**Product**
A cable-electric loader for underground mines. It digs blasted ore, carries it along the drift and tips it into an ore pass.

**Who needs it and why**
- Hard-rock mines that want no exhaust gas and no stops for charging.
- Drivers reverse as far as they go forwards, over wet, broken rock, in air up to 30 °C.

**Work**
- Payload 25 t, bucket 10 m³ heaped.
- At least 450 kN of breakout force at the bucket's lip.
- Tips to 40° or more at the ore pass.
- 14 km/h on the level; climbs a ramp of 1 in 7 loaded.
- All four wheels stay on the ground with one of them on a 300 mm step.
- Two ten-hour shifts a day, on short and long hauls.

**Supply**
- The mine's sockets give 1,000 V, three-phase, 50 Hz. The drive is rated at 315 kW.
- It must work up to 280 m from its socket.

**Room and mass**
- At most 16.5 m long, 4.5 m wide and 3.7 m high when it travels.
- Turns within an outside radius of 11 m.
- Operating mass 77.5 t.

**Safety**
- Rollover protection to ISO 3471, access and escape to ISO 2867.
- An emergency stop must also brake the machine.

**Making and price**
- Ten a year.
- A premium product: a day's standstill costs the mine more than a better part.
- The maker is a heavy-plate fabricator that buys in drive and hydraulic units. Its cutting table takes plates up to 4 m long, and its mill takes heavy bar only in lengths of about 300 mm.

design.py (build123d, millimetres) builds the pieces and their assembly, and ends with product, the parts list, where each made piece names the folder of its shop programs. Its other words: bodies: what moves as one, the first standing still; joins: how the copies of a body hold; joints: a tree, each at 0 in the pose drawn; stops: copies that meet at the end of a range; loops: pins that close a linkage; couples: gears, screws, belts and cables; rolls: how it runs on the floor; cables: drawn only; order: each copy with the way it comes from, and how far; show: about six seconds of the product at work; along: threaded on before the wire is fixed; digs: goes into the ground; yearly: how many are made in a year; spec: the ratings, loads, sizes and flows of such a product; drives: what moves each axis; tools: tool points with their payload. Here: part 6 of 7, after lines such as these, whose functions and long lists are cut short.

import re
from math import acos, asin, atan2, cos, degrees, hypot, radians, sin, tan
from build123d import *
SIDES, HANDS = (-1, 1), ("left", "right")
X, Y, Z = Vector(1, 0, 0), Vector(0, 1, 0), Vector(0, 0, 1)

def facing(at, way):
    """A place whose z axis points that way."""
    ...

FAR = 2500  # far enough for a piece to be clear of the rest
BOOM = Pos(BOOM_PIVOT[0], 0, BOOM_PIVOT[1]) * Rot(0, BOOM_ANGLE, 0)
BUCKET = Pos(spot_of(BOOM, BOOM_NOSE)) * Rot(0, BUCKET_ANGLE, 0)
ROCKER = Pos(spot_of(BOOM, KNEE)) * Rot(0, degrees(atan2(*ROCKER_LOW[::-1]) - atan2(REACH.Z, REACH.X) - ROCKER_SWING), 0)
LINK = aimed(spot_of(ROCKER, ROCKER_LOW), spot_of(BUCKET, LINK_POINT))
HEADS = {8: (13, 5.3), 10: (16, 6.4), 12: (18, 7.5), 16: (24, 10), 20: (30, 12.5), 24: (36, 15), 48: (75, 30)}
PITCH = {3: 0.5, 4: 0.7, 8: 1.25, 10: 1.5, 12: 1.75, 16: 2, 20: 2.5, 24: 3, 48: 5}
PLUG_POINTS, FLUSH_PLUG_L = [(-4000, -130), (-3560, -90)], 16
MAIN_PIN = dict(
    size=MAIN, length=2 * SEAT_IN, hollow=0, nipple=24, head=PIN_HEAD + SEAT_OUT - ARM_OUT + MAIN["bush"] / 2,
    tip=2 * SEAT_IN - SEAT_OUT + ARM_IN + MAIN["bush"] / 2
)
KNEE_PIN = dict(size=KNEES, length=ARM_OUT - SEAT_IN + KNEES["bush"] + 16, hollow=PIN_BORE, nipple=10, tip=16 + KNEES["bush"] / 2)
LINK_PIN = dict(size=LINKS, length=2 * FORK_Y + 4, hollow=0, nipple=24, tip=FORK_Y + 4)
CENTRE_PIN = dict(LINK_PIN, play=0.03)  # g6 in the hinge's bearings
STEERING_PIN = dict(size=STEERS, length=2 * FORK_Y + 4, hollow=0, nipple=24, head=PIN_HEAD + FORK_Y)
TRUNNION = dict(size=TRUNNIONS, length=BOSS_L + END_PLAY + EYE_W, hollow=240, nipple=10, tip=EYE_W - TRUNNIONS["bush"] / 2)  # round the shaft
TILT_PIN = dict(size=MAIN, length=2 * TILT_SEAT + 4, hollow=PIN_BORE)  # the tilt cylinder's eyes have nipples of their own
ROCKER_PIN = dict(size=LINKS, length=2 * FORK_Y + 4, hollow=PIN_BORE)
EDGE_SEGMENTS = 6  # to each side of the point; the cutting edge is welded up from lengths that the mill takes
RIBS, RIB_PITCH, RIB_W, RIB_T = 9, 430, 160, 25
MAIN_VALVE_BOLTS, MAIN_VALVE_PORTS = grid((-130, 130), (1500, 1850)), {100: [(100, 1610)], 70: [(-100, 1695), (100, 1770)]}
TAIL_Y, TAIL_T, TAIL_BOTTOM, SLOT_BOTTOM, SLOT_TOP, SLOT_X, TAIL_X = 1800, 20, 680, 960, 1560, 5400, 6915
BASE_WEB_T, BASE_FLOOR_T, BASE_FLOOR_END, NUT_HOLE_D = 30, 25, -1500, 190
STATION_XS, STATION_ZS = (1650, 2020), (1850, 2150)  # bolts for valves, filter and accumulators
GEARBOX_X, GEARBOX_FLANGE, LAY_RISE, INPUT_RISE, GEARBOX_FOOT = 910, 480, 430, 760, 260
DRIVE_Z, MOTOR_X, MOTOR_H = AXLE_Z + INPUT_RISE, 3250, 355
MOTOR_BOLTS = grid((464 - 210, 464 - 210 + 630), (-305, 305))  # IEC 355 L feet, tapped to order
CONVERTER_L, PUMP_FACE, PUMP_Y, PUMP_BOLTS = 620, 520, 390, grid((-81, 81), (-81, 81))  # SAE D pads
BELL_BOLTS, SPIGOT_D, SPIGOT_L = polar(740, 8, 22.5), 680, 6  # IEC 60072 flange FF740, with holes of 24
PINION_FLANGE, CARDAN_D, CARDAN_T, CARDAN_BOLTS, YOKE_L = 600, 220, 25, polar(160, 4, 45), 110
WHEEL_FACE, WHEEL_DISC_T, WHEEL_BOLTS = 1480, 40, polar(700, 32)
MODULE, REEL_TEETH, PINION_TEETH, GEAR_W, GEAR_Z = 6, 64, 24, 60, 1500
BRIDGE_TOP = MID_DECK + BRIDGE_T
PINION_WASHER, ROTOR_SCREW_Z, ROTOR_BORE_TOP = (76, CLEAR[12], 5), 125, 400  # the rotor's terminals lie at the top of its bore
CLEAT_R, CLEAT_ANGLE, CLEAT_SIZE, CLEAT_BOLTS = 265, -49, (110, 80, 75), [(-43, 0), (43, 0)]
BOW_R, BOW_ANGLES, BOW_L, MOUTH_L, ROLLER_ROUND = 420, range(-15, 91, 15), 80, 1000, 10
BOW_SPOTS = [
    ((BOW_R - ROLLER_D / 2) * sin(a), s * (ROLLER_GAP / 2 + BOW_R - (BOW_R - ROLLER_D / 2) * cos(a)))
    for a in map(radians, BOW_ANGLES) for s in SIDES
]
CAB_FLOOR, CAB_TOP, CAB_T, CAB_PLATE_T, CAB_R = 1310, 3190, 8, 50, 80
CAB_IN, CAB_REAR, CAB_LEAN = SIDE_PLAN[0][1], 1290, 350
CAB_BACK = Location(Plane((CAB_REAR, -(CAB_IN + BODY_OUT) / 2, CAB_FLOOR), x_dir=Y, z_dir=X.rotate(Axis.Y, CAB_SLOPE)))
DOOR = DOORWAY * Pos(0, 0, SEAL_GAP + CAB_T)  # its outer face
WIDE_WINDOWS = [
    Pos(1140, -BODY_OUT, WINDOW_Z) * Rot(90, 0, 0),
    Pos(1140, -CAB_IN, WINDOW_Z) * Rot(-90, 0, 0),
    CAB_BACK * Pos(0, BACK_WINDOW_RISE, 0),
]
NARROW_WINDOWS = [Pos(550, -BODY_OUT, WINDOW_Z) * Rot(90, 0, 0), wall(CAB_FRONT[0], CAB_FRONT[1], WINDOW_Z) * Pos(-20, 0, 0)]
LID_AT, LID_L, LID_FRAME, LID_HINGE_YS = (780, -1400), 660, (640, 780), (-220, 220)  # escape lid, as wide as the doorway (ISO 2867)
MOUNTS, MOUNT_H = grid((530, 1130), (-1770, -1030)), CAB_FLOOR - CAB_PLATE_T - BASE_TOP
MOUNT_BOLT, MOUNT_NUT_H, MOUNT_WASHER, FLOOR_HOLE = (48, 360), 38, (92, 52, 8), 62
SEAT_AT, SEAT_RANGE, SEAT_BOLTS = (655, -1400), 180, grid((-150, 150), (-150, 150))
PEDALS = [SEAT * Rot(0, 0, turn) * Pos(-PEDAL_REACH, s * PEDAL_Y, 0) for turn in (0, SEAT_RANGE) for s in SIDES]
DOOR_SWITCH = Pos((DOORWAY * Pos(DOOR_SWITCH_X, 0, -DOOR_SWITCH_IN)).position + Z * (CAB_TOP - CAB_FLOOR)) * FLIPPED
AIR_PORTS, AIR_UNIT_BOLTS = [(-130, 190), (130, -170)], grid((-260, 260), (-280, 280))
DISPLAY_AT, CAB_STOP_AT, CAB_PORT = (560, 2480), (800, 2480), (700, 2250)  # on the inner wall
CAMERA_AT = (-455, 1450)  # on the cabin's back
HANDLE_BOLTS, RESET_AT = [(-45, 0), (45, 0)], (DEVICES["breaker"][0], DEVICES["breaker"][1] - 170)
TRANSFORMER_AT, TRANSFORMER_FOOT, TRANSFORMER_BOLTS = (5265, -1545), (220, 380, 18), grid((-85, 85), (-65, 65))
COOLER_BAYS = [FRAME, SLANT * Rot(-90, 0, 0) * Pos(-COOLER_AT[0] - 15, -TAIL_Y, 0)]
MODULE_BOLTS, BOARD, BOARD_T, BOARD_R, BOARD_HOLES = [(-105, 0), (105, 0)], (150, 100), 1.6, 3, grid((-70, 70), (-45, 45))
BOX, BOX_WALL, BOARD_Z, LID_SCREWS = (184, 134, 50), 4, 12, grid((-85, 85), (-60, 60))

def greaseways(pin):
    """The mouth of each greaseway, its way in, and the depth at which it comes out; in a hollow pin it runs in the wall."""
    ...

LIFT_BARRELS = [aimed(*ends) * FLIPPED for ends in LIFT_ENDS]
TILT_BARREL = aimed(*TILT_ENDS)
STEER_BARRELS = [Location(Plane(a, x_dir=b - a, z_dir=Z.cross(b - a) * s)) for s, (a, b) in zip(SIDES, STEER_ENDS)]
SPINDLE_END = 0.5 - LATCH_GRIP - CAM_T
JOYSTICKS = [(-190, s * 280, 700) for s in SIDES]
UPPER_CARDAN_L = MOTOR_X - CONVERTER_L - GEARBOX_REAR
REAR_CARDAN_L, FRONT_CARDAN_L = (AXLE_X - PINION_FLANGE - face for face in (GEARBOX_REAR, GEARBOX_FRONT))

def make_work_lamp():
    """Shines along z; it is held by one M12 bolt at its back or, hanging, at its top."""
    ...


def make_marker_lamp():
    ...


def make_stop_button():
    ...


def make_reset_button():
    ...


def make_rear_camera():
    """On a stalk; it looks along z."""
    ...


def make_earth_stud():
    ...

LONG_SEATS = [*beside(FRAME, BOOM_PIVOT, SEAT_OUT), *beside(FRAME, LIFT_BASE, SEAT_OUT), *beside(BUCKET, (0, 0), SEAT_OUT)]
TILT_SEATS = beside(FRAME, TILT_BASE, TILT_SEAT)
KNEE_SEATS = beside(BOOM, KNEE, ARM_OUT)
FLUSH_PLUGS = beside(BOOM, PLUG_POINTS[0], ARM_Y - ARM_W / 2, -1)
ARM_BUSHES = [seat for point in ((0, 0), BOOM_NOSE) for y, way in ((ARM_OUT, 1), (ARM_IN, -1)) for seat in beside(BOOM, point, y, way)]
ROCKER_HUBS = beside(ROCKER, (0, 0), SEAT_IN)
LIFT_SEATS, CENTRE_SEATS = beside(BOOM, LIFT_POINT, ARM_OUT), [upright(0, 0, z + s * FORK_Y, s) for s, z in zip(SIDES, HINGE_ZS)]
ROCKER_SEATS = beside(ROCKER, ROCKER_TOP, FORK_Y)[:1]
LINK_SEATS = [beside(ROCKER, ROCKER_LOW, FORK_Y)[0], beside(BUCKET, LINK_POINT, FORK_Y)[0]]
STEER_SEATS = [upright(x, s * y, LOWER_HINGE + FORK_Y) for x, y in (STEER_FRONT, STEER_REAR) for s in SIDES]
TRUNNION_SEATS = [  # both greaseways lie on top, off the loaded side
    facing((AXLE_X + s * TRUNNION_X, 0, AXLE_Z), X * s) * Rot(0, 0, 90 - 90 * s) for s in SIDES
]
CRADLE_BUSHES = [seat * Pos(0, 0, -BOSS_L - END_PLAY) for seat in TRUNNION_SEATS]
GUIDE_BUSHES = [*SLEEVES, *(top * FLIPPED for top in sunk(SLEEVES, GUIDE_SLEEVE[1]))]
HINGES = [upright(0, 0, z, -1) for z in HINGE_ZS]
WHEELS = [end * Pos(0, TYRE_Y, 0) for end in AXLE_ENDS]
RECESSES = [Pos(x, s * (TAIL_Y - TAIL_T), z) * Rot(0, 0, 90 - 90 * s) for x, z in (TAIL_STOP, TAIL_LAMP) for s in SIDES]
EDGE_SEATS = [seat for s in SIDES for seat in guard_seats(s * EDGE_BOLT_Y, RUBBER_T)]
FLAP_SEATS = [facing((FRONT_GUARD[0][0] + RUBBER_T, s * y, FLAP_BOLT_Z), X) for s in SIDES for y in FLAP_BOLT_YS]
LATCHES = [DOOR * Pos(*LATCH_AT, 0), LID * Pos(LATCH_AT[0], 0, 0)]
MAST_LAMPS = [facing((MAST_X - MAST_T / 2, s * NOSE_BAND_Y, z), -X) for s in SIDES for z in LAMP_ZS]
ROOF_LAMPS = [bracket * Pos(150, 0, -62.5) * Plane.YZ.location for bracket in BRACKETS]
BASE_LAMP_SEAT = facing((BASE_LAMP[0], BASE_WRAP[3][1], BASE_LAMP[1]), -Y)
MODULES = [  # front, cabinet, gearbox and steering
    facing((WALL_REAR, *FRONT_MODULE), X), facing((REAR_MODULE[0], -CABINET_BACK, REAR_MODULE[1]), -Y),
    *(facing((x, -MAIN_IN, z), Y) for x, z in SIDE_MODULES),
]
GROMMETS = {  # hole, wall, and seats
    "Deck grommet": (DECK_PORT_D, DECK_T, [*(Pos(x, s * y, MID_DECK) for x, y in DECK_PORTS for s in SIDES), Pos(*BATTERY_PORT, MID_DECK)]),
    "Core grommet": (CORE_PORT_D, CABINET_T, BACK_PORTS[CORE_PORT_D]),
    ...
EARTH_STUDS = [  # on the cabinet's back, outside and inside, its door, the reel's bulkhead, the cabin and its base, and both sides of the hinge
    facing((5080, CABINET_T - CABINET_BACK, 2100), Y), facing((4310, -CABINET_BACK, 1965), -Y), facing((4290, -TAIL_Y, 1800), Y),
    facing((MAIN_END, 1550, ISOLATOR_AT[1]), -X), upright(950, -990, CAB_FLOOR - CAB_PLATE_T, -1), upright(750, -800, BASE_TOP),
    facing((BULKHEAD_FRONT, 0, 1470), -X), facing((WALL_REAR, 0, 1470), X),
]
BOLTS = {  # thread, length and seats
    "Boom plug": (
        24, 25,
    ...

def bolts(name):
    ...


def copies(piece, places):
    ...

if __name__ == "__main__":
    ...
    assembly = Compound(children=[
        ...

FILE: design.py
        *copies(make_earth_stud(), EARTH_STUDS),  # Earth stud
        *copies(make_work_lamp(), MAST_LAMPS + ROOF_LAMPS + [BASE_LAMP_SEAT]),  # Work lamp
        *bolts("Lamp bolt"),  # Lamp bolt
        *bolts("Cabin bolt"),  # Cabin bolt
        *copies(
            make_stop_button(),
            [place * facing((0, -120, 0), Y) for place in RECESSES[:2]] + [facing((CAB_STOP_AT[0], -CAB_IN - CAB_T, CAB_STOP_AT[1]), -Y)]
        ),  # Stop button
        facing((RESET_AT[0], -TAIL_Y - CAB_T, RESET_AT[1]), -Y) * make_reset_button(),  # Reset button-1
        CAB_BACK * Pos(*CAMERA_AT, 0) * make_rear_camera(),  # Rear camera-1
        *copies(make_marker_lamp(), [place * facing((0, -120, 0), Y) for place in RECESSES[2:]]),  # Marker lamp
    ])


# ---------------------------------------------------------------- what is made, and what is bought

ORANGE, WHITE, BLACK, GREY = "#f2480f paint", "#ecebe4 paint", "black paint", "#5d5f60 paint"
S355, S690, WEAR, ALLOY = "structural steel S355", "structural steel S690QL", "wear steel 450 HB", "alloy steel 42CrMo4"


def made(material, finish, names):
    return {
        name: {"folder": name.lower().replace(" ", "_"), "material": material, "finish": finish}
        for name in re.split(r",\s+", names.strip())
    }


def threads(d, spots, way, depth, male=False):
    return [{"male": male, "d": d, "pitch": PITCH[d], "from": list(spot), "to": list(Vector(spot) + way * depth)} for spot in spots]


def across(x, spots):
    return [(x, y, z) for y, z in spots]


def level(z, spots):
    return [(x, y, z) for x, y in spots]


ORIGIN = [(0, 0, 0)]
STATION_THREADS = threads(16, [(0, 0, z) for z in STATION_ZS], -Y, 32)
THREADS = {
    "Grease nipple": threads(24, ORIGIN, -Z, 12, male=True),
    "Small grease nipple": threads(10, ORIGIN, -Z, 12, male=True),
    "Flush plug": threads(24, ORIGIN, -Z, FLUSH_PLUG_L, male=True),
    "Breather": threads(24, ORIGIN, -Z, 14, male=True),
    "Level switch": threads(16, ORIGIN, -Z, 20, male=True),
    "Joystick": threads(20, ORIGIN, -Z, 20, male=True),
    **dict.fromkeys(("Stop button", "Reset button", "Rear camera"), threads(12, ORIGIN, -Z, 8, male=True)),
    "Marker lamp": threads(12, ORIGIN, -Z, 10, male=True),
    "Wheel hub": threads(24, [(x, WHEEL_FACE, z) for x, z in WHEEL_BOLTS], -Y, 50),
    "Motor frame": threads(24, level(-MOTOR_H, MOTOR_BOLTS), Z, 50),
    "Converter case": (
        threads(20, across(0, BELL_BOLTS), -X, 35)
        + threads(20, [(-PUMP_FACE, s * PUMP_Y + y, z) for s in SIDES for y, z in PUMP_BOLTS], X, 35)
    ),
    **{
        f"{name} cardan": threads(16, across(length, CARDAN_BOLTS), -X, CARDAN_T)
        for name, length in (("Upper", UPPER_CARDAN_L), ("Rear", REAR_CARDAN_L), ("Front", FRONT_CARDAN_L))
    },
    **{f"{name} slip yoke": threads(16, across(0, CARDAN_BOLTS), X, CARDAN_T) for name in ("Upper", "Rear", "Front")},
    "Gearbox output": threads(16, across(-GEARBOX_FLANGE, CARDAN_BOLTS), X, CARDAN_T),
    "Main valve": threads(16, across(0, MAIN_VALVE_BOLTS), -X, 35),
    "Steering valve": STATION_THREADS,
    "Oil filter": STATION_THREADS,
    "Accumulator": STATION_THREADS,
    **{
        name: threads(d, ORIGIN, Z, depth) + threads(d, [(0, 0, length)], -Z, depth)
        for name, d, length, depth in (("Roller axle", 16, MOUTH_L, 28), ("Bow axle", 12, BOW_L, 28), ("Guide post", 16, SLOT_TOP - SLOT_BOTTOM, 35))
    },
    "Spool rod": threads(12, ORIGIN, Z, 28),
    "Cable cleat": threads(12, level(0, CLEAT_BOLTS), Z, 25),
    "Transformer": threads(12, level(0, TRANSFORMER_BOLTS), Z, TRANSFORMER_FOOT[2]),
    "Reel motor shaft": threads(12, [(0, 0, 1 + GEAR_Z - BRIDGE_TOP)], Z, 28),
    "Slip ring rotor": threads(12, [(95, 0, ROTOR_SCREW_Z)], -X, 35),
    "Mount bolt": threads(MOUNT_BOLT[0], [(0, 0, 120 - MOUNT_BOLT[1])], -Z, 120, male=True),
    "Mount nut": threads(MOUNT_BOLT[0], ORIGIN, Z, MOUNT_NUT_H),
    "Air conditioner": threads(12, level(0, AIR_UNIT_BOLTS), Z, 25),
    "Door switch": threads(12, ORIGIN, -Z, 15, male=True),
    "Latch handle": threads(8, [(0, 0, SPINDLE_END)], Z, 20),
    "Seat": threads(20, JOYSTICKS, -Z, 30),
    "Switch handle": threads(8, level(0, HANDLE_BOLTS), Z, 21),
    "Display": threads(12, ORIGIN, Z, 25),
    "Work lamp": threads(12, ORIGIN, Z, 26) + threads(12, [(0, 62.5, 40)], -Y, 26),
    "Module box": threads(3, level(BOARD_Z, BOARD_HOLES), -Z, 9) + threads(4, level(BOX[2], LID_SCREWS), -Z, 14),
}


def bought(what, finish, kilograms, material="steel"):
    """The parts of one bought unit, each with its mass."""
    return {
        name: {
            "bought": what, "material": material, "finish": finish, "grams": round(1000 * kg),
            **({"threads": THREADS[name]} if name in THREADS else {})
        }
        for name, kg in kilograms.items()
    }


WHEEL = "wheel with tubeless tyre 40/65-39 L5 on a rim 32.00/4.0-39"
AXLE_FIXED = {
    "Axle housing": 2300, "Pinion bearing": 6, "Carrier bearing": 12, "Wheel bearing": 40, "Ring gear": 80, "Brake plates": 90,
    "Brake piston": 60, "Face seal": 8
}
AXLE_TURNING = {"Axle pinion": 34, "Differential": 380, "Half shaft": 82, "Wheel hub": 620, "Brake discs": 55}
PIECES = {
    **made(WEAR, ORANGE, """
        Bucket lip, Left cutting edge, Right cutting edge, Corner edge, Bucket rib, Side cutter, Heel pad, Bucket floor, Bucket back,
        Bucket side, Heel plate"""),
    **made(S690, ORANGE, """
        Boom outer plate, Boom inner plate, Boom foot plate, Boom foot strip, Boom top strip, Boom under strip, Boom pocket strip,
        Knee web"""),
    **made(S355, ORANGE, """
        Heel web, Bucket beam, Bucket lug, Link lug, Boom pad, Boom cross tube, Lock sleeve, Lifting lug, Rocker plate, Rocker web,
        Rocker hub, Bucket link, Main boss, Main eye, Main bush boss, Knee boss, Knee eye, Link boss, Link eye, Link bush boss, Steering boss,
        Steering eye, Centre boss, Centre eye, Trunnion boss, Cradle boss, Hinge housing, Tower plate, Inner tower, Nose plate, Nose band,
        Boom rest, Front wall, Front floor, Axle pad, Steering plate, Fork web, Hinge plate, Steering stop, Lock lug, Left mudguard,
        Right mudguard, Guard flange, Lamp mast, Main plate, Motor bay plate, Front bulkhead, Lower tongue, Upper tongue, Hinge floor, Keel,
        Trunnion wall, Steering anchor, Gearbox shelf, Motor bed, Front rail, Rear rail, Rear mudguard, Mudguard cheek, Mudguard rim,
        Reel bulkhead, Tail beam, Tail side, Upper tail wrap, Cooler wrap, Lower tail wrap, Recess back, Side floor, Front reel floor,
        Reel floor, Left mid deck, Right mid deck, Left top deck, Right top deck, Tank shell, Tank top, Tank floor, Tank baffle, Return duct,
        Drain pipe, Tank ring, Tank hatch, Cabin base, Base web, Base floor, Base top, Base skid, Ladder rail, Ladder rung, Gearbox cover,
        Gearbox hood, Hood side, Pump cover, Motor cover, Reel cover, Right tail side, Tail bumper, Bumper deck, Bumper web, Entry shoe,
        Cooler grille, Belly guard, Cradle end, Cradle saddle, Cradle web, Cradle gusset, Reel flange, Reel core, Reel bridge, Guide plate,
        Guide cheek, Guide sleeve, Cabinet shell, Cabinet end, Cabinet rebate, Battery cover"""),
    **made(S355, WHITE, """
        Cabin shell, Cabin inner wall, Cabin back, Cabin roof, Roof hatch, Front post, Rear post, Lamp bracket, Door, Door rib, Door flag,
        Cabinet door, Wide frame, Narrow frame, Door frame, Lid frame, Escape lid"""),
    **made(S355, BLACK, "Cabin sill, Cabin floor, Seat plinth, Snubber washer"),
    **made(S355, "yellow paint", "Handrail, Grab handle"),
    **made(S355, "#b9bcbe paint", "Main flange, Knee flange, Link flange, Steering flange, Trunnion flange"),
    **made(S355, "#c8201a paint", "Lock bar"),
    **made(S355, "steel", "Reel stub, Pinion washer, Hinge cap, Hinge spacer"),
    **made(ALLOY, "steel", """
        Main pin, Tilt pin, Knee pin, Link pin, Rocker pin, Centre pin, Steering pin, Trunnion, Lock pin, Knee bush, Link bush, Reel gear,
        Reel pinion"""),
    **made("phosphor bronze", "bronze", "Main bush, Cradle bush"),
    **made("rubber NR", "black rubber", "Left guard edge, Right guard edge, Mud flap, Rubbing strip, Short rubbing strip"),
    **made("rubber EPDM", "black rubber", "Wide gasket, Narrow gasket, Door gasket"),
    **made("rubber NBR", "black rubber", "Tank seal, Pivot seal, Knee seal, Cradle seal"),
    **made("foam", "black rubber", "Door seal, Lid seal, Cabinet seal"),
    **made("FR4", "green", "Valve board"),
    **{name: {"bought": f"{'ISO4017' if d in HEADS else 'ISO4762'} M{d}x{length}"} for name, (d, length, _) in BOLTS.items()},
    **bought("grease nipple on an M24 adapter", "zinc steel", {"Grease nipple": 0.08}),
    **bought("hexagon socket plug M24 with a sealing coat", BLACK, {"Flush plug": 0.05}),
    **bought("grease nipple M10", "zinc steel", {"Small grease nipple": 0.01}),
    **bought("metal-cased wiper 220 x 230 x 7", "black rubber", {"Knee wiper": 0.06}, "rubber NBR"),
    **bought("metal-cased wiper 300 x 310 x 7", "black rubber", {"Cradle wiper": 0.08}, "rubber NBR"),
    **bought("spring cotter 7 for a pin of 60", "zinc steel", {"Spring cotter": 0.09}, "spring steel"),
    **bought("sealed spherical plain bearing GE 160 FO-2RS", "steel", {"Hinge bearing outer": 12.2, "Hinge bearing inner": 12.5}),
    **bought("hydraulic cylinder 250/140 x 1285, 28 MPa, with sealed eyes and position encoder", ORANGE, {"Lift barrel": 320}),

    **bought("hydraulic cylinder 250/140 x 1285, 28 MPa, with sealed eyes and position encoder", "chrome", {"Lift rod": 260}),
    **bought("hydraulic cylinder 320/160 x 710, 28 MPa, with sealed eyes and position encoder", ORANGE, {"Tilt barrel": 680}),
    **bought("hydraulic cylinder 320/160 x 710, 28 MPa, with sealed eyes and position encoder", "chrome", {"Tilt rod": 350}),
    **bought("hydraulic cylinder 160/90 x 785, 22 MPa, with sealed eyes and position encoder", ORANGE, {"Steering barrel": 115}),
    **bought("hydraulic cylinder 160/90 x 785, 22 MPa, with sealed eyes and position encoder", "chrome", {"Steering rod": 80}),
    **bought("planetary drive axle 30:1 with self-locking differential and spring-applied wet brakes", GREY, AXLE_FIXED | AXLE_TURNING),
    **bought(WHEEL, "#3c3d3b rubber", {"Tyre": 1750}, "rubber"),
    **bought(WHEEL, GREY, {"Rim": 640, "Side ring": 110, "Lock ring": 20}),
    **bought(
        "cage motor IEC 355 IE4, 1000 V 315 kW 1500 rpm, with thermistors and speed encoder", "#3f5d78 paint",
        {"Motor frame": 620, "Motor stator": 820, "Motor rotor": 600, "Motor bearing": 7}
    ),
    **bought(
        "torque converter 2.2:1 with lock-up, impeller clutch 24 V 1.5 A, charge pump, filter, 2 MPa regulator and a pump gearbox 1:1.2", GREY,
        {"Converter case": 370, "Impeller": 70, "Turbine": 80}
    ),
    **bought(
        "four-speed powershift gearbox, 5.6:1 in first, with five 24 V shift solenoids, sump strainer, speed sensors and thermistor", GREY,
        {"Gearbox case": 900, "Gearbox input": 190, "Gearbox layshaft": 360, "Gearbox output": 300}
    ),
    **bought("sliding cardan shaft 220 x 1240", BLACK, {"Upper cardan": 64, "Upper slip yoke": 27}),
    **bought("sliding cardan shaft 220 x 560", BLACK, {"Rear cardan": 33, "Rear slip yoke": 27}),
    **bought("sliding cardan shaft 220 x 1520 with support bearing", BLACK, {"Front cardan": 79, "Front slip yoke": 27, "Shaft bearing": 36}),
    **bought("sliding cardan shaft 220 x 860", BLACK, {"Flange yoke": 10.7, "Cardan cross": 5.3, "Cardan sleeve": 30, "Cardan spline": 30}),
    **bought(
        "load-sensing piston pump 250 cm3, 28 MPa, SAE D, with a torque limiter 800 N m and its override solenoid 24 V 0.7 A", BLACK,
        {"Pump": 130}
    ),
    **bought("boom and bucket valve 900 l/min with load holding, 24 V 1.5 A solenoids", GREY, {"Main valve": 190}),
    **bought(
        "priority valve 450 l/min, 35 MPa, with carry-over and sections reduced to 22 MPa for steering, brakes and reel, 24 V 1.5 A solenoids",
        GREY, {"Steering valve": 120}
    ),
    **bought("return filter 1300 l/min, 10 micron, with bypass and a back-pressure valve for the cooler", GREY, {"Oil filter": 35}),
    **bought("piston accumulator 15 l, 35 MPa, with its safety block", BLACK, {"Accumulator": 75}),
    **bought("oil cooler 90 kW with two fans 24 V 400 W", BLACK, {"Cooler": 140}, "aluminium"),
    **bought("weld-on elbow flange SAE 3 in", ORANGE, {"Tank port": 9}),
    **bought("weld-on suction elbow SAE 3 in with a lockable butterfly valve", ORANGE, {"Suction port": 11}),
    **bought("weld-end ball valve DN32 with plug", "zinc steel", {"Drain valve": 1.8}),
    **bought("weld-in filler neck DN100 with strainer and cap", BLACK, {"Filler neck": 2}),
    **bought("weld-in oil sight glass 60", "zinc steel", {"Sight glass": 0.3}),
    **bought("oil level switch M16 with thermistor, 24 V 1 W", "zinc steel", {"Level switch": 0.2}),
    **bought("tank breather M24", BLACK, {"Breather": 1}),
    **bought("fire suppression bottle 35 l with brackets", "#c8201a paint", {"Extinguisher": 70}),
    **bought("flanged roller bearing unit 120", GREY, {"Reel bearing": 16, "Reel bearing ring": 7}),
    **bought(
        "orbital hydraulic motor 630 cm3, 25 MPa, with brake, encoder and pressure-control valves 24 V 1.5 A", BLACK,
        {"Reel motor": 48, "Reel motor shaft": 8}
    ),
    **bought(
        "slip ring 5 x 400 A, 1000 V, for phases, earth and pilot, with two signal rings", GREY, {"Slip ring case": 55, "Slip ring rotor": 60}
    ),
    **bought("trailing cable 3 x 120 + earth + pilot, 1000 V, 330 m", "black rubber", {"Cable coil": 2100}, "rubber"),
    **bought("cleat for a cable of 60, with a sealed breakout for its cores", "black plastic", {"Cable cleat": 0.7}, "aluminium"),
    **bought("weld-pad temperature probe Pt1000", "stainless steel", {"Coil probe": 0.1}),
    **bought("guide roller 89 x 1000 with sealed bearings", "zinc steel", {"Roller axle": 5.5, "Guide roller": 8}),
    **bought("guide roller 89 x 80 with sealed bearings", "zinc steel", {"Bow axle": 0.4, "Bow roller": 1.1}),
    **bought("hard-chromed guide shaft 50 x 600, tapped M16", "chrome", {"Guide post": 9.1}),
    **bought("PTFE-lined wrapped bush 50 x 55 x 60 to ISO 3547", "bronze", {"Guide bush": 0.18}),
    **bought("hydraulic cylinder 50/28 x 420, 22 MPa, with position encoder and valve 24 V 1.5 A", BLACK, {"Spool barrel": 12}),
    **bought("hydraulic cylinder 50/28 x 420, 22 MPa, with position encoder and valve 24 V 1.5 A", "chrome", {"Spool rod": 3.3}),
    **bought("laminated safety glass 8 mm, 576 x 416", "#1c2426 glass", {"Wide pane": 4.7}, "glass"),
    **bought("laminated safety glass 8 mm, 246 x 386", "#1c2426 glass", {"Narrow pane": 1.7}, "glass"),
    **bought("laminated safety glass 8 mm, 416 x 646", "#1c2426 glass", {"Door pane": 5.3}, "glass"),
    **bought("weld-on hinge 32 x 140 with captive pin, stop and hold-open detent", WHITE, {"Hinge pin half": 1, "Hinge socket half": 0.6}),
    **bought("cam latch with lever handle and detent", BLACK, {"Latch case": 0.3, "Latch handle": 0.7}),
    **bought("ramped latch cam 76 with inside lever and a square of 14", "zinc steel", {"Latch cam": 0.45}),
    **bought("wide washer 13 x 37 x 3", "zinc steel", {"Guard washer": 0.022}),
    **bought("wide washer 8.4 x 24 x 2", "zinc steel", {"Latch washer": 0.006}),
    **bought("bolt ISO 4014 M48 x 360, class 10.9", "zinc steel", {"Mount bolt": 6.2}),
    **bought("hardened washer ISO 7089 for M48", "zinc steel", {"Mount washer": 0.28}),
    **bought("prevailing-torque nut M48, class 10", "zinc steel", {"Mount nut": 1}),
    **bought("centre-bonded cabin mount 170 x 130 with a steel sleeve for M48", "black rubber", {"Cabin mount": 8}),
    **bought("rebound cushion 150 x 76 x 45", "black rubber", {"Rebound cushion": 0.7}, "rubber"),
    **bought("cabin air conditioner with filter and pressurising blower, 230 V 2 kW", GREY, {"Air conditioner": 42}),
    **bought("inductive safety door switch 24 V 1 W, range 10 mm", "black plastic", {"Door switch": 0.2}, "PA6"),
    **bought(
        "suspension seat with a locking swivel of 180 degrees, arm consoles and seat switch", "black plastic", {"Seat base": 28, "Seat": 42}
    ),
    **bought("CAN joystick 24 V 1 W", "black plastic", {"Joystick": 0.6}, "PA6"),
    **bought("floor pedal with angle sensor 24 V 1 W", BLACK, {"Pedal": 2}),
    **bought("self-parking screen wiper 24 V 40 W, worm gear motor with a sprung arm", BLACK, {"Wiper motor": 1.6, "Wiper arm": 0.3}),
    **bought("wiper blade 450 with spring clip", "black plastic", {"Wiper blade": 0.12}),
    **bought("touch display 7 inch with controller and an output of 3 A, 24 V 15 W", "black plastic", {"Display": 1.6}, "aluminium"),
    **bought("circuit breaker 1000 V 400 A with earth-leakage and pilot monitor", "light grey plastic", {"Main breaker": 14}, "PA6"),
    **bought("door-coupling rotary handle for the breaker", "red plastic", {"Switch handle": 0.4}, "PA6"),
    **bought("vacuum contactor 1000 V 400 A, coil 24 V", "light grey plastic", {"Contactor": 12}, "PA6"),
    **bought("soft starter 1000 V 315 kW with overload relay", "light grey plastic", {"Soft starter": 30}, "aluminium"),
    **bought("charger 230 V to 24 V 125 A with fuses", "light grey plastic", {"Charger": 9}, "aluminium"),
    **bought("transformer 1000/230 V 6.3 kVA with shrouded terminals and secondary fuses", GREY, {"Transformer": 75}),
    **bought("three-pole touch-safe fuse holder 1000 V with fuses of 10 A", "light grey plastic", {"Transformer fuses": 1.2}, "PA6"),
    **bought(
        "thermal replica relay with three straight-through current transformers 400 A, Pt1000 input and CAN, 24 V 5 W", "light grey plastic",
        {"Cable monitor": 1.5}, "PA6"
    ),
    **bought("battery 12 V 180 Ah in its tray", "black plastic", {"Battery": 48}, "PP"),
    **bought("lockable battery isolator switch 24 V 250 A, IP67", "red plastic", {"Battery isolator": 0.8}, "PA6"),
    **bought("fuse box 24 V with a main fuse of 150 A, a feed of 63 A, and fused relays for four fans", BLACK, {"Fuse box": 4}, "aluminium"),
    **bought("sealed CAN fuse and relay box 24 V 63 A, with six feeds of 10 A", BLACK, {"Relay box": 1.8}, "PA6"),
    **bought("sealed die-cast box 184 x 134 x 54 with cable glands", "aluminium", {"Module box": 0.6, "Module lid": 0.27}, "aluminium"),
    **{
        name: bought(f"membrane grommet for a hole of {hole} in a wall of {wall}", "black rubber", {name: 0.03}, "rubber")[name]
        for name, (hole, wall, _) in GROMMETS.items()
    },
    **bought("weld-on earthing boss 30 with an M10 stud and nut", "zinc steel", {"Earth stud": 0.06}),
    **bought("LED work lamp 24 V 50 W", "#f4f6f8 paint", {"Work lamp": 1.4}, "aluminium"),
    **bought("LED marker lamp 24 V 5 W", "#ff9a1f plastic", {"Marker lamp": 0.3}, "PC"),
    **bought("emergency stop button 24 V 4 A", "red plastic", {"Stop button": 0.2}, "PA6"),
    **bought("reset button 24 V 1 A", "grey plastic", {"Reset button": 0.05}, "PA6"),
    **bought("rear-view camera 24 V 3 W", "#b9bcbe paint", {"Rear camera": 0.7}, "aluminium"),
}


# ---------------------------------------------------------------- weldments and the order of assembly


def each(piece, first, last):
    return [f"{piece}-{k}" for k in range(first, last + 1)]


def named(what):
    """A list of copies, one copy, or, for a bare name, the left and the right one."""
    return what if isinstance(what, list) else [what] if what[-1].isdigit() else each(what, 1, 2)


def turned(place, way):
    return (place * Pos(way)).position - place.position


def put(what, way, travel=FAR):
    """One step a copy; the way is that of the right one, and the left one comes by its mirror image."""
    names = named(what)
    ways = [(way.X, -way.Y if len(names) > 1 and k % 2 == 0 else way.Y, way.Z) for k in range(len(names))]
    return [{"put": [name], "from": list(way), "travel": travel} for name, way in zip(names, ways)]


def put_unit(names, way, travel=FAR):
    return [{"put": names, "from": list(way), "travel": travel}]


def put_along(names, seats, travel=FAR):
    return [{"put": [name], "from": list(turned(seat, Z)), "travel": travel} for name, seat in zip(names, seats)]


def screw(name, first=1, last=None, then=(), singly=False):
    """Bolts go in along their own axes, those that point the same way in one step; then: the way to the outside."""
    _, length, seats = BOLTS[name]
    ways = {}
    for k, seat in list(enumerate(seats, 1))[first - 1 : last]:
        ways.setdefault((*(round(v, 6) for v in turned(seat, Z)), k * singly), []).append(f"{name}-{k}")
    clear = length + (5 if singly else 25)
    return [
        {"put": names, "path": [[v * clear for v in way], *map(list, then)]} if then else {"put": names, "from": way, "travel": clear}
        for (*way, _), names in ways.items()
    ]


def flange_screws(first, last, back=0, aside=120, away=Z * FAR):
    """The bolts of a cardan flange come along beside the shaft, move in to their circle, and go in."""
    return [
        {"put": [f"Cardan bolt-{k}"], "path": [
            list(turned(seat, Z) * (50 + back)), list(Y * (aside if seat.position.Y > 0 else -aside)), list(away)
        ]}
        for k, seat in list(enumerate(BOLTS["Cardan bolt"][2], 1))[first - 1 : last]
    ]


def seams(what, *hosts, how="weld"):
    """Joins of these copies to each host, left to left and right to right."""
    names = named(what)
    return [
        [names[k % len(names)], others[k % len(others)], how]
        for others in map(named, hosts) for k in range(max(len(names), len(others)))
    ]


TAIL_SIDES, UPPER_WRAPS = ["Tail side-1", "Right tail side-1"], ["Upper tail wrap-1", "Cooler wrap-1"]
# Each row: what is put, the way it comes from, and what it is welded to.
# MAG fillets and bevelled butts; beads and bevels are not drawn
WELDMENTS = {
    "bucket": [
        ("Bucket floor-1", Z),
        ("Bucket back-1", turned(BUCKET, Z), "Bucket floor-1"),
        ("Bucket lip-1", turned(BUCKET, -X), "Bucket floor-1"),
        *((each(f"{hand} cutting edge", 1, EDGE_SEGMENTS), turned(BUCKET, -X), "Bucket lip-1") for hand in ("Left", "Right")),
        (each("Corner edge", 1, 4), turned(BUCKET, -X), "Bucket lip-1"),
        (each("Bucket rib", 1, RIBS), turned(BUCKET, -Z), "Bucket floor-1", "Bucket lip-1"),
        (each("Heel web", 1, 4), turned(BUCKET, Z - X), "Bucket floor-1", "Bucket back-1"),
        ("Heel plate-1", turned(BUCKET, Z - X), "Bucket floor-1", "Bucket back-1"),
        ("Bucket beam-1", turned(BUCKET, -X), "Bucket back-1"),
        ("Bucket side", Y, "Bucket floor-1", "Bucket back-1", "Bucket lip-1", "Bucket beam-1", "Heel plate-1"),
        ("Side cutter", Y, "Bucket side", "Bucket lip-1"),
        ("Heel pad", Y, "Bucket side"),
        (each("Lifting lug", 3, 4), turned(BUCKET, Z), "Bucket side"),
        ("Link lug", turned(BUCKET, X), "Bucket back-1"),
        ("Link boss-5", -Y, "Link lug-1"),
        ("Link eye-5", Y, "Link lug-2"),
        (each("Bucket lug", 3, 4), turned(BUCKET, X), "Bucket floor-1", "Bucket back-1"),
        (each("Main eye", 5, 6), Y, each("Bucket lug", 3, 4)),
        ("Bucket lug", turned(BUCKET, X), "Bucket floor-1", "Bucket back-1"),
        (each("Main boss", 5, 6), Y, "Bucket lug"),
    ],
    "boom": [
        ("Boom cross tube-1", Z),
        ("Boom inner plate", Y, "Boom cross tube-1"),
        (each("Boom foot plate", 3, 4), Y, "Boom inner plate"),
        ("Knee web", Y, "Boom inner plate"),
        ("Boom outer plate", Y, "Boom cross tube-1", "Knee web"),
        ("Boom foot plate", Y, "Boom outer plate"),
        ("Boom pocket strip", turned(BOOM, -Z), "Boom inner plate", "Boom outer plate"),
        ("Boom foot strip", turned(BOOM, X), "Boom inner plate", "Boom outer plate", each("Boom foot plate", 1, 4), "Boom pocket strip"),
        ("Boom under strip", turned(BOOM, -Z), "Boom inner plate", "Boom outer plate", "Boom pocket strip"),
        ("Boom top strip", turned(BOOM, Z + X / 4), "Boom inner plate", "Boom outer plate", "Boom foot strip", "Boom under strip"),
        (each("Main bush boss", 3, 4), Y, each("Boom foot plate", 3, 4)),
        (each("Main bush boss", 7, 8), Y, "Boom inner plate"),
        ("Knee eye", Y, "Boom inner plate"),
        ("Link eye", Y, "Boom inner plate"),
        ("Main bush boss", Y, "Boom foot plate"),
        (each("Main bush boss", 5, 6), Y, "Boom outer plate"),
        ("Knee boss", Y, "Boom outer plate"),
        ("Link boss", Y, "Boom outer plate"),
        ("Lock sleeve", Y, "Boom outer plate", "Boom inner plate"),
        (each("Lock sleeve", 3, 4), Y, "Boom foot plate", each("Boom foot plate", 3, 4)),
        ("Lifting lug", turned(BOOM, Z), "Boom foot strip"),
        ("Boom pad", turned(BOOM, Z - X), "Boom top strip"),
    ],
    "rocker": [
        ("Rocker plate-1", Z),
        (each("Rocker web", 1, 2), turned(ROCKER, X), "Rocker plate-1"),
        ("Rocker plate-2", Y, "Rocker web"),
        ("Rocker hub", Y, "Rocker plate"),
        *((name, -Y, "Rocker plate-1") for name in each("Link boss", 3, 4)),
        *((name, Y, "Rocker plate-2") for name in each("Link eye", 3, 4)),
    ],
    "link": [("Bucket link-1", Z), ("Link bush boss", Y, "Bucket link-1")],
    "front frame": [
        ("Front floor-1", Z),
        ("Front wall-1", X, "Front floor-1"),
        ("Inner tower", Z, "Front floor-1", "Front wall-1"),
        (each("Main eye", 1, 4), Y, "Inner tower"),
        (["Main boss-7", "Main eye-7"], Y, "Inner tower"),
        ("Tower plate", Y, "Front floor-1", "Front wall-1"),
        (each("Main boss", 1, 4), Y, "Tower plate"),
        ("Nose plate", Y, "Tower plate", "Front floor-1"),
        ("Axle pad", -X, "Nose plate", "Front floor-1"),
        ("Boom rest", Z, "Nose plate", "Axle pad"),
        ("Nose band", Z - X, "Nose plate"),
        ("Lamp mast", Z, "Nose band"),
        ("Steering plate-1", X, "Front wall-1"),
        ("Fork web", X, "Front wall-1", "Steering plate-1"),
        ("Steering plate-2", X, "Front wall-1", "Fork web"),
        (["Centre boss-1", *named("Steering eye")], -Z, "Steering plate-1"),
        (["Centre eye-1", *named("Steering boss")], Z, "Steering plate-2"),
        ("Hinge plate", X, "Front wall-1"),
        ("Centre eye-2", Z, "Hinge plate-1"),
        ("Centre boss-2", Z, "Hinge plate-2"),
        ("Steering stop", X, "Front wall-1"),
        ("Lock lug", X, "Front wall-1"),
        ("Earth stud-8", X, "Front wall-1"),
    ],
    "rear frame": [
        ("Front bulkhead-1", Z),
        ("Main plate", Y, "Front bulkhead-1"),
        ("Lower tongue-1", -X, "Front bulkhead-1"),
        ("Hinge housing-1", Z, "Lower tongue-1"),
        ("Upper tongue-1", -X, "Front bulkhead-1", "Main plate"),
        ("Hinge housing-2", Z, "Upper tongue-1"),
        ("Trunnion wall", Z, "Main plate-1", "Main plate-2"),
        ("Hinge floor-1", Z, "Front bulkhead-1", "Main plate"),
        ("Keel", Z, "Front bulkhead-1", "Hinge floor-1", "Trunnion wall-1"),
        ("Trunnion boss-1", -X, "Trunnion wall-1"),
        ("Trunnion boss-2", X, "Trunnion wall-2"),
        (each("Steering anchor", 1, 4), Z, "Main plate", "Trunnion wall-1"),
        (each("Steering eye", 3, 4), -Z, "Steering anchor"),
        (each("Steering boss", 3, 4), Z, each("Steering anchor", 3, 4)),
        ("Gearbox shelf", Z, "Main plate"),
        *((name, Z, "Main plate-2") for name in (*named("Suction port"), "Tank port-1")),
        ("Motor bay plate", Y, "Main plate"),
        ("Motor bed-1", Z, "Trunnion wall-2", "Main plate", "Motor bay plate"),
        ("Front rail", Z, "Main plate", "Front bulkhead-1"),
        ("Rear rail", Z, "Main plate", "Motor bay plate", "Front rail"),
        ("Reel bulkhead-1", X, "Motor bay plate"),
        ("Earth stud-4", -X, "Reel bulkhead-1"),
        ("Tail beam", X, "Reel bulkhead-1"),
        ("Front reel floor-1", Z, "Tail beam", "Reel bulkhead-1"),
        ("Reel floor-1", Z, "Tail beam", "Front reel floor-1"),
        ("Lower tail wrap", X + Y, "Reel floor-1", "Tail beam"),
        ("Bumper web-1", X, "Lower tail wrap-2"),
        ("Bumper deck-1", X, "Lower tail wrap-2", "Bumper web-1"),
        ("Tail bumper-1", -Z, "Lower tail wrap-2", "Bumper web-1", "Bumper deck-1"),
        ("Mudguard cheek", Z, "Main plate"),
        ("Rear mudguard", Y, "Main plate", "Mudguard cheek"),
        ("Mudguard rim", Y, "Rear mudguard"),
        ("Side floor", Y, "Motor bay plate", "Rear mudguard", "Reel bulkhead-1"),
        (TAIL_SIDES, Y, "Rear mudguard", "Side floor", "Reel bulkhead-1", "Front reel floor-1", "Lower tail wrap"),
        (each("Recess back", 1, 4), Z, TAIL_SIDES),
        (["Left mid deck-1", "Right mid deck-1"], Z, "Motor bay plate", "Rear mudguard", "Reel bulkhead-1", TAIL_SIDES),
        ("Cabinet shell-1", Z, "Left mid deck-1"),
        ("Cabinet end", Z, "Left mid deck-1", "Cabinet shell-1"),
        ("Cabinet rebate-1", -Y, "Tail side-1"),
        ("Earth stud-1", Z, "Cabinet shell-1"),
        ("Earth stud-2", -Y, "Cabinet shell-1"),
        (UPPER_WRAPS, Z, TAIL_SIDES, ["Left mid deck-1", "Right mid deck-1"]),
        (["Left top deck-1", "Right top deck-1"], Z, TAIL_SIDES, UPPER_WRAPS, "Motor bay plate", "Rear mudguard"),
        ("Handrail", Z, "Left top deck-1"),
        ("Tank shell-1", Y, "Main plate-2"),
        (["Tank floor-2", "Tank floor-1"], Z, "Tank shell-1", "Main plate-2"),
        ("Tank ring-1", Z, "Tank shell-1"),
        ("Tank baffle-1", Z, "Tank floor-1", "Main plate-2"),
        ("Return duct-1", Z, "Main plate-2"),
        ("Drain pipe-1", -Z, "Tank floor"),
        ("Drain valve-1", -Z, "Drain pipe-1"),
        *((name, Y, "Tank shell-1") for name in named("Sight glass")),
        ("Tank top-1", Z, "Tank shell-1", "Main plate-2"),
        ("Filler neck-1", Z, "Tank top-1"),
        ("Cabin base-1", -Y, "Main plate-1"),
        ("Base skid-1", -Z, "Cabin base-1"),
        ("Ladder rail", Z, "Cabin base-1"),
        (each("Ladder rung", 1, 3), Z, "Ladder rail-1", "Ladder rail-2"),
        ("Base web-1", Z, "Cabin base-1", "Main plate-1"),
        ("Base top-1", Z, "Cabin base-1", "Base web-1", "Main plate-1"),
        ("Base floor-1", -Z, "Cabin base-1", "Base web-1", "Main plate-1"),
        ("Earth stud-6", Z, "Base top-1"),
        (each("Lock lug", 3, 6), -X, "Front bulkhead-1"),
        ("Earth stud-7", -X, "Front bulkhead-1"),
    ],
    "cradle": [
        ("Cradle end-1", Z),
        ("Cradle saddle", Y, "Cradle end-1"),
        ("Cradle end-2", X, "Cradle saddle"),
        ("Cradle web", Z, "Cradle saddle", "Cradle end-1", "Cradle end-2"),
        (each("Cradle gusset", 1, 2), -Z, "Cradle saddle", "Cradle end-1"),
        (each("Cradle gusset", 3, 4), -Z, "Cradle saddle", "Cradle end-2"),
        ("Cradle boss-1", -X, "Cradle end-1"),
        ("Cradle boss-2", X, "Cradle end-2"),
    ],
    "reel": [
        ("Reel core-1", Z),
        ("Coil probe-1", Z, "Reel core-1"),
        ("Entry shoe-1", -Z, "Reel core-1"),
        ("Reel flange-1", -Z, "Reel core-1", "Entry shoe-1"),
        ("Reel flange-2", Z, "Reel core-1"),
        ("Main eye-8", -Z, "Reel flange-1"),
        ("Main boss-8", Z, "Reel flange-2"),
        ("Reel stub-1", -Z, "Main eye-8"),
        ("Reel stub-2", Z, "Main boss-8"),
    ],
    "guide": [
        ("Guide plate-1", Z),
        ("Guide cheek", Y, "Guide plate-1"),
        *((name, Z, "Guide plate-1") for name in named("Guide sleeve")),
        ("Guide plate-2", Z, "Guide sleeve"),
        (each("Guide cheek", 3, 4), Y, "Guide plate-2"),
    ],
    "cabin": [
        ("Cabin floor-1", Z),
        ("Seat plinth-1", Z, "Cabin floor-1"),
        ("Cabin shell-1", Z, "Cabin floor-1"),
        ("Cabin inner wall-1", Y, "Cabin floor-1", "Cabin shell-1"),
        ("Cabin back-1", X, "Cabin floor-1", "Cabin shell-1", "Cabin inner wall-1"),
        (each("Wide frame", 1, 3), Z, ["Cabin shell-1", "Cabin inner wall-1", "Cabin back-1"]),
        ("Narrow frame", Z, "Cabin shell-1"),
        ("Front post", Z, "Cabin floor-1", ["Cabin shell-1", "Cabin inner wall-1"]),
        ("Rear post", turned(CAB_BACK, Y), "Cabin floor-1", "Cabin back-1"),
        ("Cabin roof-1", Z, "Cabin shell-1", "Cabin inner wall-1", "Cabin back-1", "Front post", "Rear post"),
        ("Lamp bracket", Z, "Cabin roof-1"),
        ("Grab handle-1", -Y, "Cabin shell-1"),
        ("Earth stud-5", -Z, "Cabin floor-1"),
    ],
    "left guard": [("Left mudguard-1", Z), ("Guard flange-1", -Y, "Left mudguard-1")],
    "right guard": [("Right mudguard-1", Z), ("Guard flange-2", Y, "Right mudguard-1")],
    "door": [("Door-1", Z), *((name, turned(DOOR, -Z), "Door-1") for name in ("Door flag-1", "Door frame-1", *named("Door rib")))],
    "cabinet door": [("Cabinet door-1", Z), ("Earth stud-3", Y, "Cabinet door-1")],
    "hatch": [("Roof hatch-1", Z), ("Grab handle-2", Z, "Roof hatch-1"), ("Lid frame-1", Z, "Roof hatch-1")],
    "hood": [("Gearbox cover-1", Z), ("Gearbox hood-1", Z, "Gearbox cover-1"), ("Hood side", Y, "Gearbox hood-1", "Gearbox cover-1")],
}


def members(weldment):
    return [name for what, *_ in WELDMENTS[weldment] for name in named(what)]


def welded(weldment):
    return [step for what, way, *_ in WELDMENTS[weldment] for step in put(what, way)]


def pins(name, pin, flange, first_flange, seats, first_bolt, first_nipple=1, bolt="Pin bolt", first=1):
    """Each pin with its welded flange, its seat, its bolts and its grease nipples."""
    count, ways = pin["size"]["bolts"], [-way for _, way, _ in greaseways(pin)]
    nipple = "Small grease nipple" if pin.get("nipple") == 10 else "Grease nipple"
    return [
        dict(
            pin=f"{name}-{first + k}", flange=f"{flange}-{first_flange + k}", seat=seat,
            bolts=(bolt, first_bolt + k * count, first_bolt + (k + 1) * count - 1),
            nipples={f"{nipple}-{n}": turned(seat, way) for n, way in enumerate(ways, first_nipple + k * len(ways))},
        )
        for k, seat in enumerate(seats)
    ]


MAIN_PINS = pins("Main pin", MAIN_PIN, "Main flange", 1, LONG_SEATS, 1)  # boom, lift base, bucket
TILT_PINS = pins("Tilt pin", TILT_PIN, "Main flange", 7, TILT_SEATS[:1], 37)
KNEE_PINS = pins("Knee pin", KNEE_PIN, "Knee flange", 1, KNEE_SEATS, 43)
LIFT_PINS = pins("Link pin", LINK_PIN, "Link flange", 1, LIFT_SEATS, 55, 13)
CENTRE_PINS = pins("Centre pin", CENTRE_PIN, "Link flange", 3, CENTRE_SEATS, 67, 15)
ROCKER_PINS = pins("Rocker pin", ROCKER_PIN, "Link flange", 5, ROCKER_SEATS, 79)
LINK_PINS = pins("Link pin", LINK_PIN, "Link flange", 6, LINK_SEATS, 85, 17, first=3)  # rocker, bucket
TRUNNION_PINS = pins("Trunnion", TRUNNION, "Trunnion flange", 1, TRUNNION_SEATS, 97, 3)
STEER_PINS = pins("Steering pin", STEERING_PIN, "Steering flange", 1, STEER_SEATS, 1, 19, "Steering pin bolt")  # rods, barrels
PINS = MAIN_PINS + TILT_PINS + KNEE_PINS + LIFT_PINS + CENTRE_PINS + ROCKER_PINS + LINK_PINS + TRUNNION_PINS + STEER_PINS


def pin_parts(sets):
    return [name for one in sets for name in (one["pin"], one["flange"], *each(*one["bolts"]), *one["nipples"])]


def group(name, steps, way, travel=FAR):
    return [{"group": name, "steps": steps}, *put_unit([f"@{name}"], way, travel)]


def pinned(sets, travel=FAR):
    steps = []
    for one in sets:
        way = turned(one["seat"], Z)
        nipples = [step for name, outward in one["nipples"].items() for step in put(name, outward)]
        steps += group(one["pin"].lower(), put(one["pin"], way) + put(one["flange"], way) + nipples, way, travel)
        steps += screw(*one["bolts"])
    return steps


def bushed(bush, seal, seats, wiper=None):
    """A wiper and a bush are pressed in, and the dirt seal goes over the bush's end."""
    return [step for name in (wiper, bush, seal) if name for step in put_along(each(name, 1, len(seats)), seats, 200)]


def line_holes(name, first=1, last=None):
    _, wall, seats = GROMMETS[name]
    return put_along(each(name, first, last or len(seats)), seats[first - 1 :], wall + 20)


def axle_parts(k, parts):
    """The copies in the front (0) or rear (1) axle."""
    counts = {name: {"Axle housing": 1, "Axle pinion": 1, "Differential": 1, "Wheel bearing": 4}.get(name, 2) for name in parts}
    return [copy for name, n in counts.items() for copy in each(name, k * n + 1, (k + 1) * n)]


def wheel_parts(k):
    return [f"{name}-{k}" for name in ("Tyre", "Rim", "Side ring", "Lock ring")]


def cylinders(name, barrels):
    return [step for k, place in enumerate(barrels, 1) for step in put_unit([f"{name} barrel-{k}", f"{name} rod-{k}"], turned(place, X))]


def glazed(name, places):
    """Each pane is bonded on to its frame from outside, and the gasket covers the joint."""
    return [step for part in ("pane", "gasket") for step in put_along(each(f"{name} {part}", 1, len(places)), places)]


def by_hatch(name, at, *moves):
    """A piece that is lowered through the roof hatch and carried across the cabin; its last moves are given from its place outward."""
    start = sum(moves, at)
    return [{"put": [name], "path": [*map(list, moves), [LID_AT[0] - start.X, LID_AT[1] - start.Y, 0], [0, 0, FAR]]}]


def bolts_by_hatch(name, first, last, moves):
    """moves gives the last moves for a bolt at that place."""
    seats = list(enumerate(BOLTS[name][2], 1))[first - 1 : last]
    return [step for k, seat in seats for step in by_hatch(f"{name}-{k}", seat.position, *moves(seat.position))]


def module(k, travel=FAR, then=()):
    way = turned(MODULES[k - 1], Z)
    steps = (
        put(f"Module box-{k}", way) + put(f"Valve board-{k}", way) + screw("Board screw", 4 * k - 3, 4 * k) + put(f"Module lid-{k}", way)
        + screw("Lid screw", 4 * k - 3, 4 * k)
    )
    return group(f"module {k}", steps, way, travel) + screw("Panel bolt", 7 + 2 * k, 8 + 2 * k, then)


DOOR_OUT = turned(DOOR, Z)
LATCH_TURNING = [[f"Latch {part}-{k}" for part in ("handle", "cam", "washer", "bolt")] for k in (1, 2)]
CABIN_STEPS = [
    *welded("cabin"), *by_hatch("Door switch-1", DOOR_SWITCH.position, Z * -150),
    *put("Door seal-1", DOOR_OUT), *group("door", welded("door"), DOOR_OUT),
    *(step for k in (1, 2) for step in put_unit([f"Hinge pin half-{k}", f"Hinge socket half-{k}"], DOOR_OUT)),
    *put_unit(["Latch case-1", "Latch handle-1"], DOOR_OUT),
    *(step for name in LATCH_TURNING[0][1:] for step in by_hatch(name, LATCHES[0].position, DOOR_OUT * -120, Z * 400)),
    *put("Cabin sill-1", -Z), *screw("Sill bolt"),
    *(step for name, pedal in zip(each("Pedal", 1, 4), PEDALS) for step in by_hatch(name, pedal.position, Z * 200)),
    *bolts_by_hatch("Floor bolt", 5, 12, lambda at: [Z * 250]),
    *line_holes("Sheet grommet", 2), *put("Display-1", -Y, 250), *put("Stop button-3", -Y, 250), *put(each("Work lamp", 5, 6), -Z),
    *screw("Cabin bolt"), *put("Rear camera-1", turned(CAB_BACK, Z)),
    *put("Air conditioner-1", Y), *screw("Air unit bolt", then=[Y * -150, Z * FAR]),
    *glazed("Wide", WIDE_WINDOWS), *glazed("Narrow", NARROW_WINDOWS), *glazed("Door", [DOOR]),
    *group("wiper", put_unit(["Wiper motor-1", "Wiper arm-1"], DOOR_OUT) + put("Wiper blade-1", Z), DOOR_OUT), *screw("Wiper bolt"),
]
HATCH_STEPS = [
    *welded("hatch"), *put("Lid seal-1", Z), *put("Escape lid-1", Z),
    *(step for k in (3, 4) for step in put_unit([f"Hinge pin half-{k}", f"Hinge socket half-{k}"], Z)),
    *put_unit(["Latch case-2", "Latch handle-2"], Z), *(step for name in LATCH_TURNING[1][1:] for step in put(name, -Z)),
]
REEL_STEPS = [
    *welded("reel"), *put("Cable cleat-1", Z), *screw("Cleat bolt"), *put("Reel gear-1", Z), *screw("Gear bolt"),
    {"put": ["Cable coil-1"], "in_place": "wound"},
]
BOW_COUNT = len(BOW_SPOTS)
GUIDE_STEPS = [
    *welded("guide"), *put_along(each("Guide bush", 1, 4), GUIDE_BUSHES, 200),
    *(step for k in range(1, BOW_COUNT + 1) for step in put_unit([f"Bow axle-{k}", f"Bow roller-{k}"], X)), *screw("Bow bolt"),
    *(step for k in (1, 2) for step in put_unit([f"Roller axle-{k}", f"Guide roller-{k}"], X)), *screw("Roller bolt"), *put("Guide post", Z),
]
OVER_PLATE = [Y * 200, Z * FAR]  # from the inner face of the left main plate to the outside
ORDER = [
    # rear frame, with its axle and the drive
    *welded("rear frame"),
    *(step for k in (1, 2) for step in put_unit([f"Hinge bearing outer-{k}", f"Hinge bearing inner-{k}"], -Z, 300)),
    *put_along(named("Hinge cap"), HINGES, 300), *screw("Hinge cap bolt"),
    *put("Hinge spacer-2", Z, 300), *put("Hinge spacer-1", -Z, 300),  # stuck on with grease, until the pin drives through them
    *put("Lock bar-1", -X), *put("Lock pin", Z, 150), *put("Spring cotter", -X, 150),
    *group("cradle", welded("cradle") + bushed("Cradle bush", "Cradle seal", CRADLE_BUSHES, "Cradle wiper"), -Z), *pinned(TRUNNION_PINS, 300),
    *put_unit(axle_parts(1, AXLE_FIXED | AXLE_TURNING), -Z), *screw("Axle bolt", 17),
    *put_unit(["Rear cardan-1", "Rear slip yoke-1"], -X, 600), *screw("Cardan bolt", 9, 12, singly=True),
    *cylinders("Steering", STEER_BARRELS), *pinned(STEER_PINS[2:]),
    *module(3, 200, OVER_PLATE), *module(4, 200, OVER_PLATE), *put("Relay box-1", Y, 200), *screw("Panel bolt", 17, 18, then=OVER_PLATE),
    *put("Level switch-1", -Y, 200),
    *put_unit(["Gearbox case-1", "Gearbox input-1", "Gearbox layshaft-1", "Gearbox output-1"], Z), *screw("Gearbox bolt"),
    *flange_screws(13, 16),
    *group("motor", [
        *put_unit(["Motor frame-1", "Motor stator-1", "Motor rotor-1", *named("Motor bearing")], Z),
        *put_unit(["Converter case-1", "Impeller-1", "Turbine-1"], -X), *screw("Bell bolt", singly=True), *put("Pump", -X),
        *screw("Pump bolt", singly=True),
    ], Z),
    *screw("Motor bolt"),
    *put(["Steering valve-1", "Oil filter-1"], -Y, 150), *put("Accumulator", -Y, 150), *screw("Valve bolt", 5),
    *put_unit(["Upper cardan-1", "Upper slip yoke-1"], Z), *flange_screws(1, 8),
    *put_unit([*named("Flange yoke"), *named("Cardan cross"), "Cardan sleeve-1", "Cardan spline-1"], -X),
    *flange_screws(17, 20, 40, away=X * -FAR),
    # front frame
    *group("front frame", [
        *welded("front frame"), *put_unit(["Front cardan-1", "Front slip yoke-1", "Shaft bearing-1"], -X), *screw("Shaft bearing bolt"),
        {"put": ["Main valve-1"], "path": [[-100, 0, 0], [0, 0, FAR]]}, *screw("Valve bolt", 1, 4), *module(1),
        *put_unit(axle_parts(0, AXLE_FIXED | AXLE_TURNING), -Z), *screw("Axle bolt", 1, 16), *screw("Cardan bolt", 25, singly=True),
        *put(each("Work lamp", 1, 4), -X), *screw("Lamp bolt", 1, 4),
    ], -X),
    *pinned(CENTRE_PINS), *pinned(STEER_PINS[:2]), *flange_screws(21, 24, 40, FAR),
    # cable reel and electrics
    *line_holes("Deck grommet"), *line_holes("Core grommet"), *line_holes("Loom grommet"), *line_holes("Sheet grommet", 1, 1),
    *line_holes("Frame grommet"),
    *put_unit(["Reel bearing-1", "Reel bearing ring-1"], -Z), *group("reel", REEL_STEPS, Z),
    *group("bridge", [
        *put("Reel bridge-1", Z), *put_unit(["Reel bearing-2", "Reel bearing ring-2"], Z), *screw("Reel bolt", 5, 8),
        *put_unit(["Reel motor-1", "Reel motor shaft-1"], Z), *screw("Reel bolt", 9, 12), *put("Reel pinion-1", -Z),
        *put("Pinion washer-1", -Z), *screw("Pinion bolt"),
    ], Z),
    *screw("Reel bolt", 1, 4), *screw("Reel bolt", 15), *put_unit(["Slip ring case-1", "Slip ring rotor-1"], Z),
    *screw("Reel bolt", 13, 14), *screw("Rotor screw", then=[X * 200, Z * FAR]),
    *group("guide", GUIDE_STEPS, X), *screw("Post bolt", 1, 1), *screw("Post bolt", 3, 3),
    *(step for k in (2, 4) for step in screw("Post bolt", k, k, then=[X * -500, Z * FAR])),
    {"put": ["Spool barrel-1", "Spool rod-1"], "path": [[0, 0, 275], [-400, 0, 0], [0, 0, FAR]]},
    *screw("Deck bolt", 11, then=[Y * 80, X * -400, Z * FAR]), {"put": ["Spool bolt-1"], "path": [[0, 0, -40], [-100, -200, 0], [FAR, -FAR, 0]]},
    {"put": ["Cable monitor-1"], "path": [[0, -30, 0], [0, 0, -200], [-400, 0, 0], [0, -FAR, 0]]},
    *screw("Panel bolt", 19, 20, then=[Z * -200, X * -400, Y * -FAR]),
    {"put": ["Transformer-1"], "path": [[0, 0, 60], [-400, 0, 0], [0, -FAR, 0]]}, *screw("Transformer bolt", then=[X * 400, Y * -FAR]),
    *(step for name in ("Main breaker-1", "Contactor-1", "Soft starter-1", "Charger-1") for step in put(name, -Y)),
    *screw("Panel bolt", 1, 8), *module(2),
    {"put": ["Transformer fuses-1"], "path": [[0, 0, 60], [0, -FAR, 0]]}, *screw("Panel bolt", 21, then=[Z * 30, Y * -FAR]),
    *(
        step for k, bay in enumerate(COOLER_BAYS, 1) for away in [turned(bay, Y) * FAR]
        for step in [{"put": [f"Cooler-{k}"], "path": [[0, 0, 35], list(away)]}, *screw("Deck bolt", 5 + 2 * k, 6 + 2 * k, then=[away])]
    ),
    *put("Battery", Z), *put("Fuse box-1", Z), *screw("Deck bolt", 1, 6), *put("Battery isolator-1", Y), *screw("Handle bolt", 3),
    *put("Stop button", Y), *put("Marker lamp", Y), *put("Work lamp-7", -Y), *screw("Lamp bolt", 5, then=[X * -60, Z * -FAR]),
    # cabin
    *put(each("Cabin mount", 1, 4), Z), *group("cabin", CABIN_STEPS, Z),
    *(step for k, at in enumerate(MOUNTS, 1) for step in by_hatch(f"Mount washer-{k}", Vector(at), Z * 1700)),
    *bolts_by_hatch("Mount bolt", 1, 4, lambda at: [Z * 1700]),
    *(
        {"put": [name], "path": [[0, 0, -150], [0, 100, 0], [0, 0, -FAR]] if y < BASE_FLOOR_END else [[0, 0, -FAR]]}
        for part in ("Rebound cushion", "Snubber washer", "Mount nut") for name, (_, y) in zip(each(part, 1, 4), MOUNTS)
    ),
    *put_unit(["Seat base-1", "Seat-1"], Z),
    *bolts_by_hatch("Floor bolt", 1, 4, lambda at: [Z * 50, Y * (at.Y - SEAT_AT[1]) * 1.5, Z * 1400]), *put("Joystick", Z),
    *group("hatch", HATCH_STEPS, Z), *screw("Roof bolt"),
    # boom and bucket
    *cylinders("Tilt", [TILT_BARREL]), *pinned(TILT_PINS), *cylinders("Lift", LIFT_BARRELS), *pinned(MAIN_PINS[2:4]),
    {"group": "boom", "steps": [
        *welded("boom"), *bushed("Main bush", "Pivot seal", ARM_BUSHES), *screw("Boom plug"), *put_along(named("Flush plug"), FLUSH_PLUGS, 40)
    ]},
    *put_unit(["@boom"], Z), *pinned(MAIN_PINS[:2]),
    *pinned(LIFT_PINS),
    *group("rocker", [
        *welded("rocker"), *bushed("Knee bush", "Knee seal", ROCKER_HUBS, "Knee wiper"),
        *group("link", welded("link") + put("Link bush", Y) + put(each("Pivot seal", 9, 12), Y), turned(LINK, X)), *pinned(LINK_PINS[:1]),
    ], Z),
    *pinned(KNEE_PINS), *pinned(ROCKER_PINS),
    *group("bucket", welded("bucket"), turned(BUCKET, -X)), *pinned(MAIN_PINS[4:]), *pinned(LINK_PINS[1:]),
    # mudguards, wheels and covers
    *group("left guard", welded("left guard"), -Y), *group("right guard", welded("right guard"), Y), *screw("Guard bolt"),
    *put("Mud flap", Y), *put(["Left guard edge-1", "Right guard edge-1"], Y),
    *put_along(each("Guard washer", 1, 18), EDGE_SEATS + FLAP_SEATS, 50), *screw("Flap bolt"), *screw("Edge bolt"),
    *(step for k, place in enumerate(WHEELS, 1) for step in put_unit(wheel_parts(k), turned(place, Y))), *screw("Wheel bolt"),
    *group("hood", welded("hood"), Z), *put("Pump cover-1", Z), *put("Motor cover-1", Z), *put("Reel cover", Z),
    *put("Battery cover-1", Z), *screw("Cover bolt"), *put("Cabinet seal-1", -Y),
    *group("cabinet door", welded("cabinet door") + put("Switch handle-1", -Y) + screw("Handle bolt", 1, 2) + put("Reset button-1", -Y), -Y),
    *put_along(named("Cooler grille"), [bay * facing((0, 0, 0), Y) for bay in COOLER_BAYS]),
    *screw("Hatch bolt"), *put("Rubbing strip", Y), *put("Short rubbing strip", Y),
    *put("Belly guard-1", -Z), *screw("Belly bolt"), *put("Tank seal-1", Y), *put("Tank hatch-1", Y), *screw("Tank bolt"),
    *put("Breather-1", Z),
    *put("Extinguisher-1", Z), *screw("Extinguisher bolt"),
]
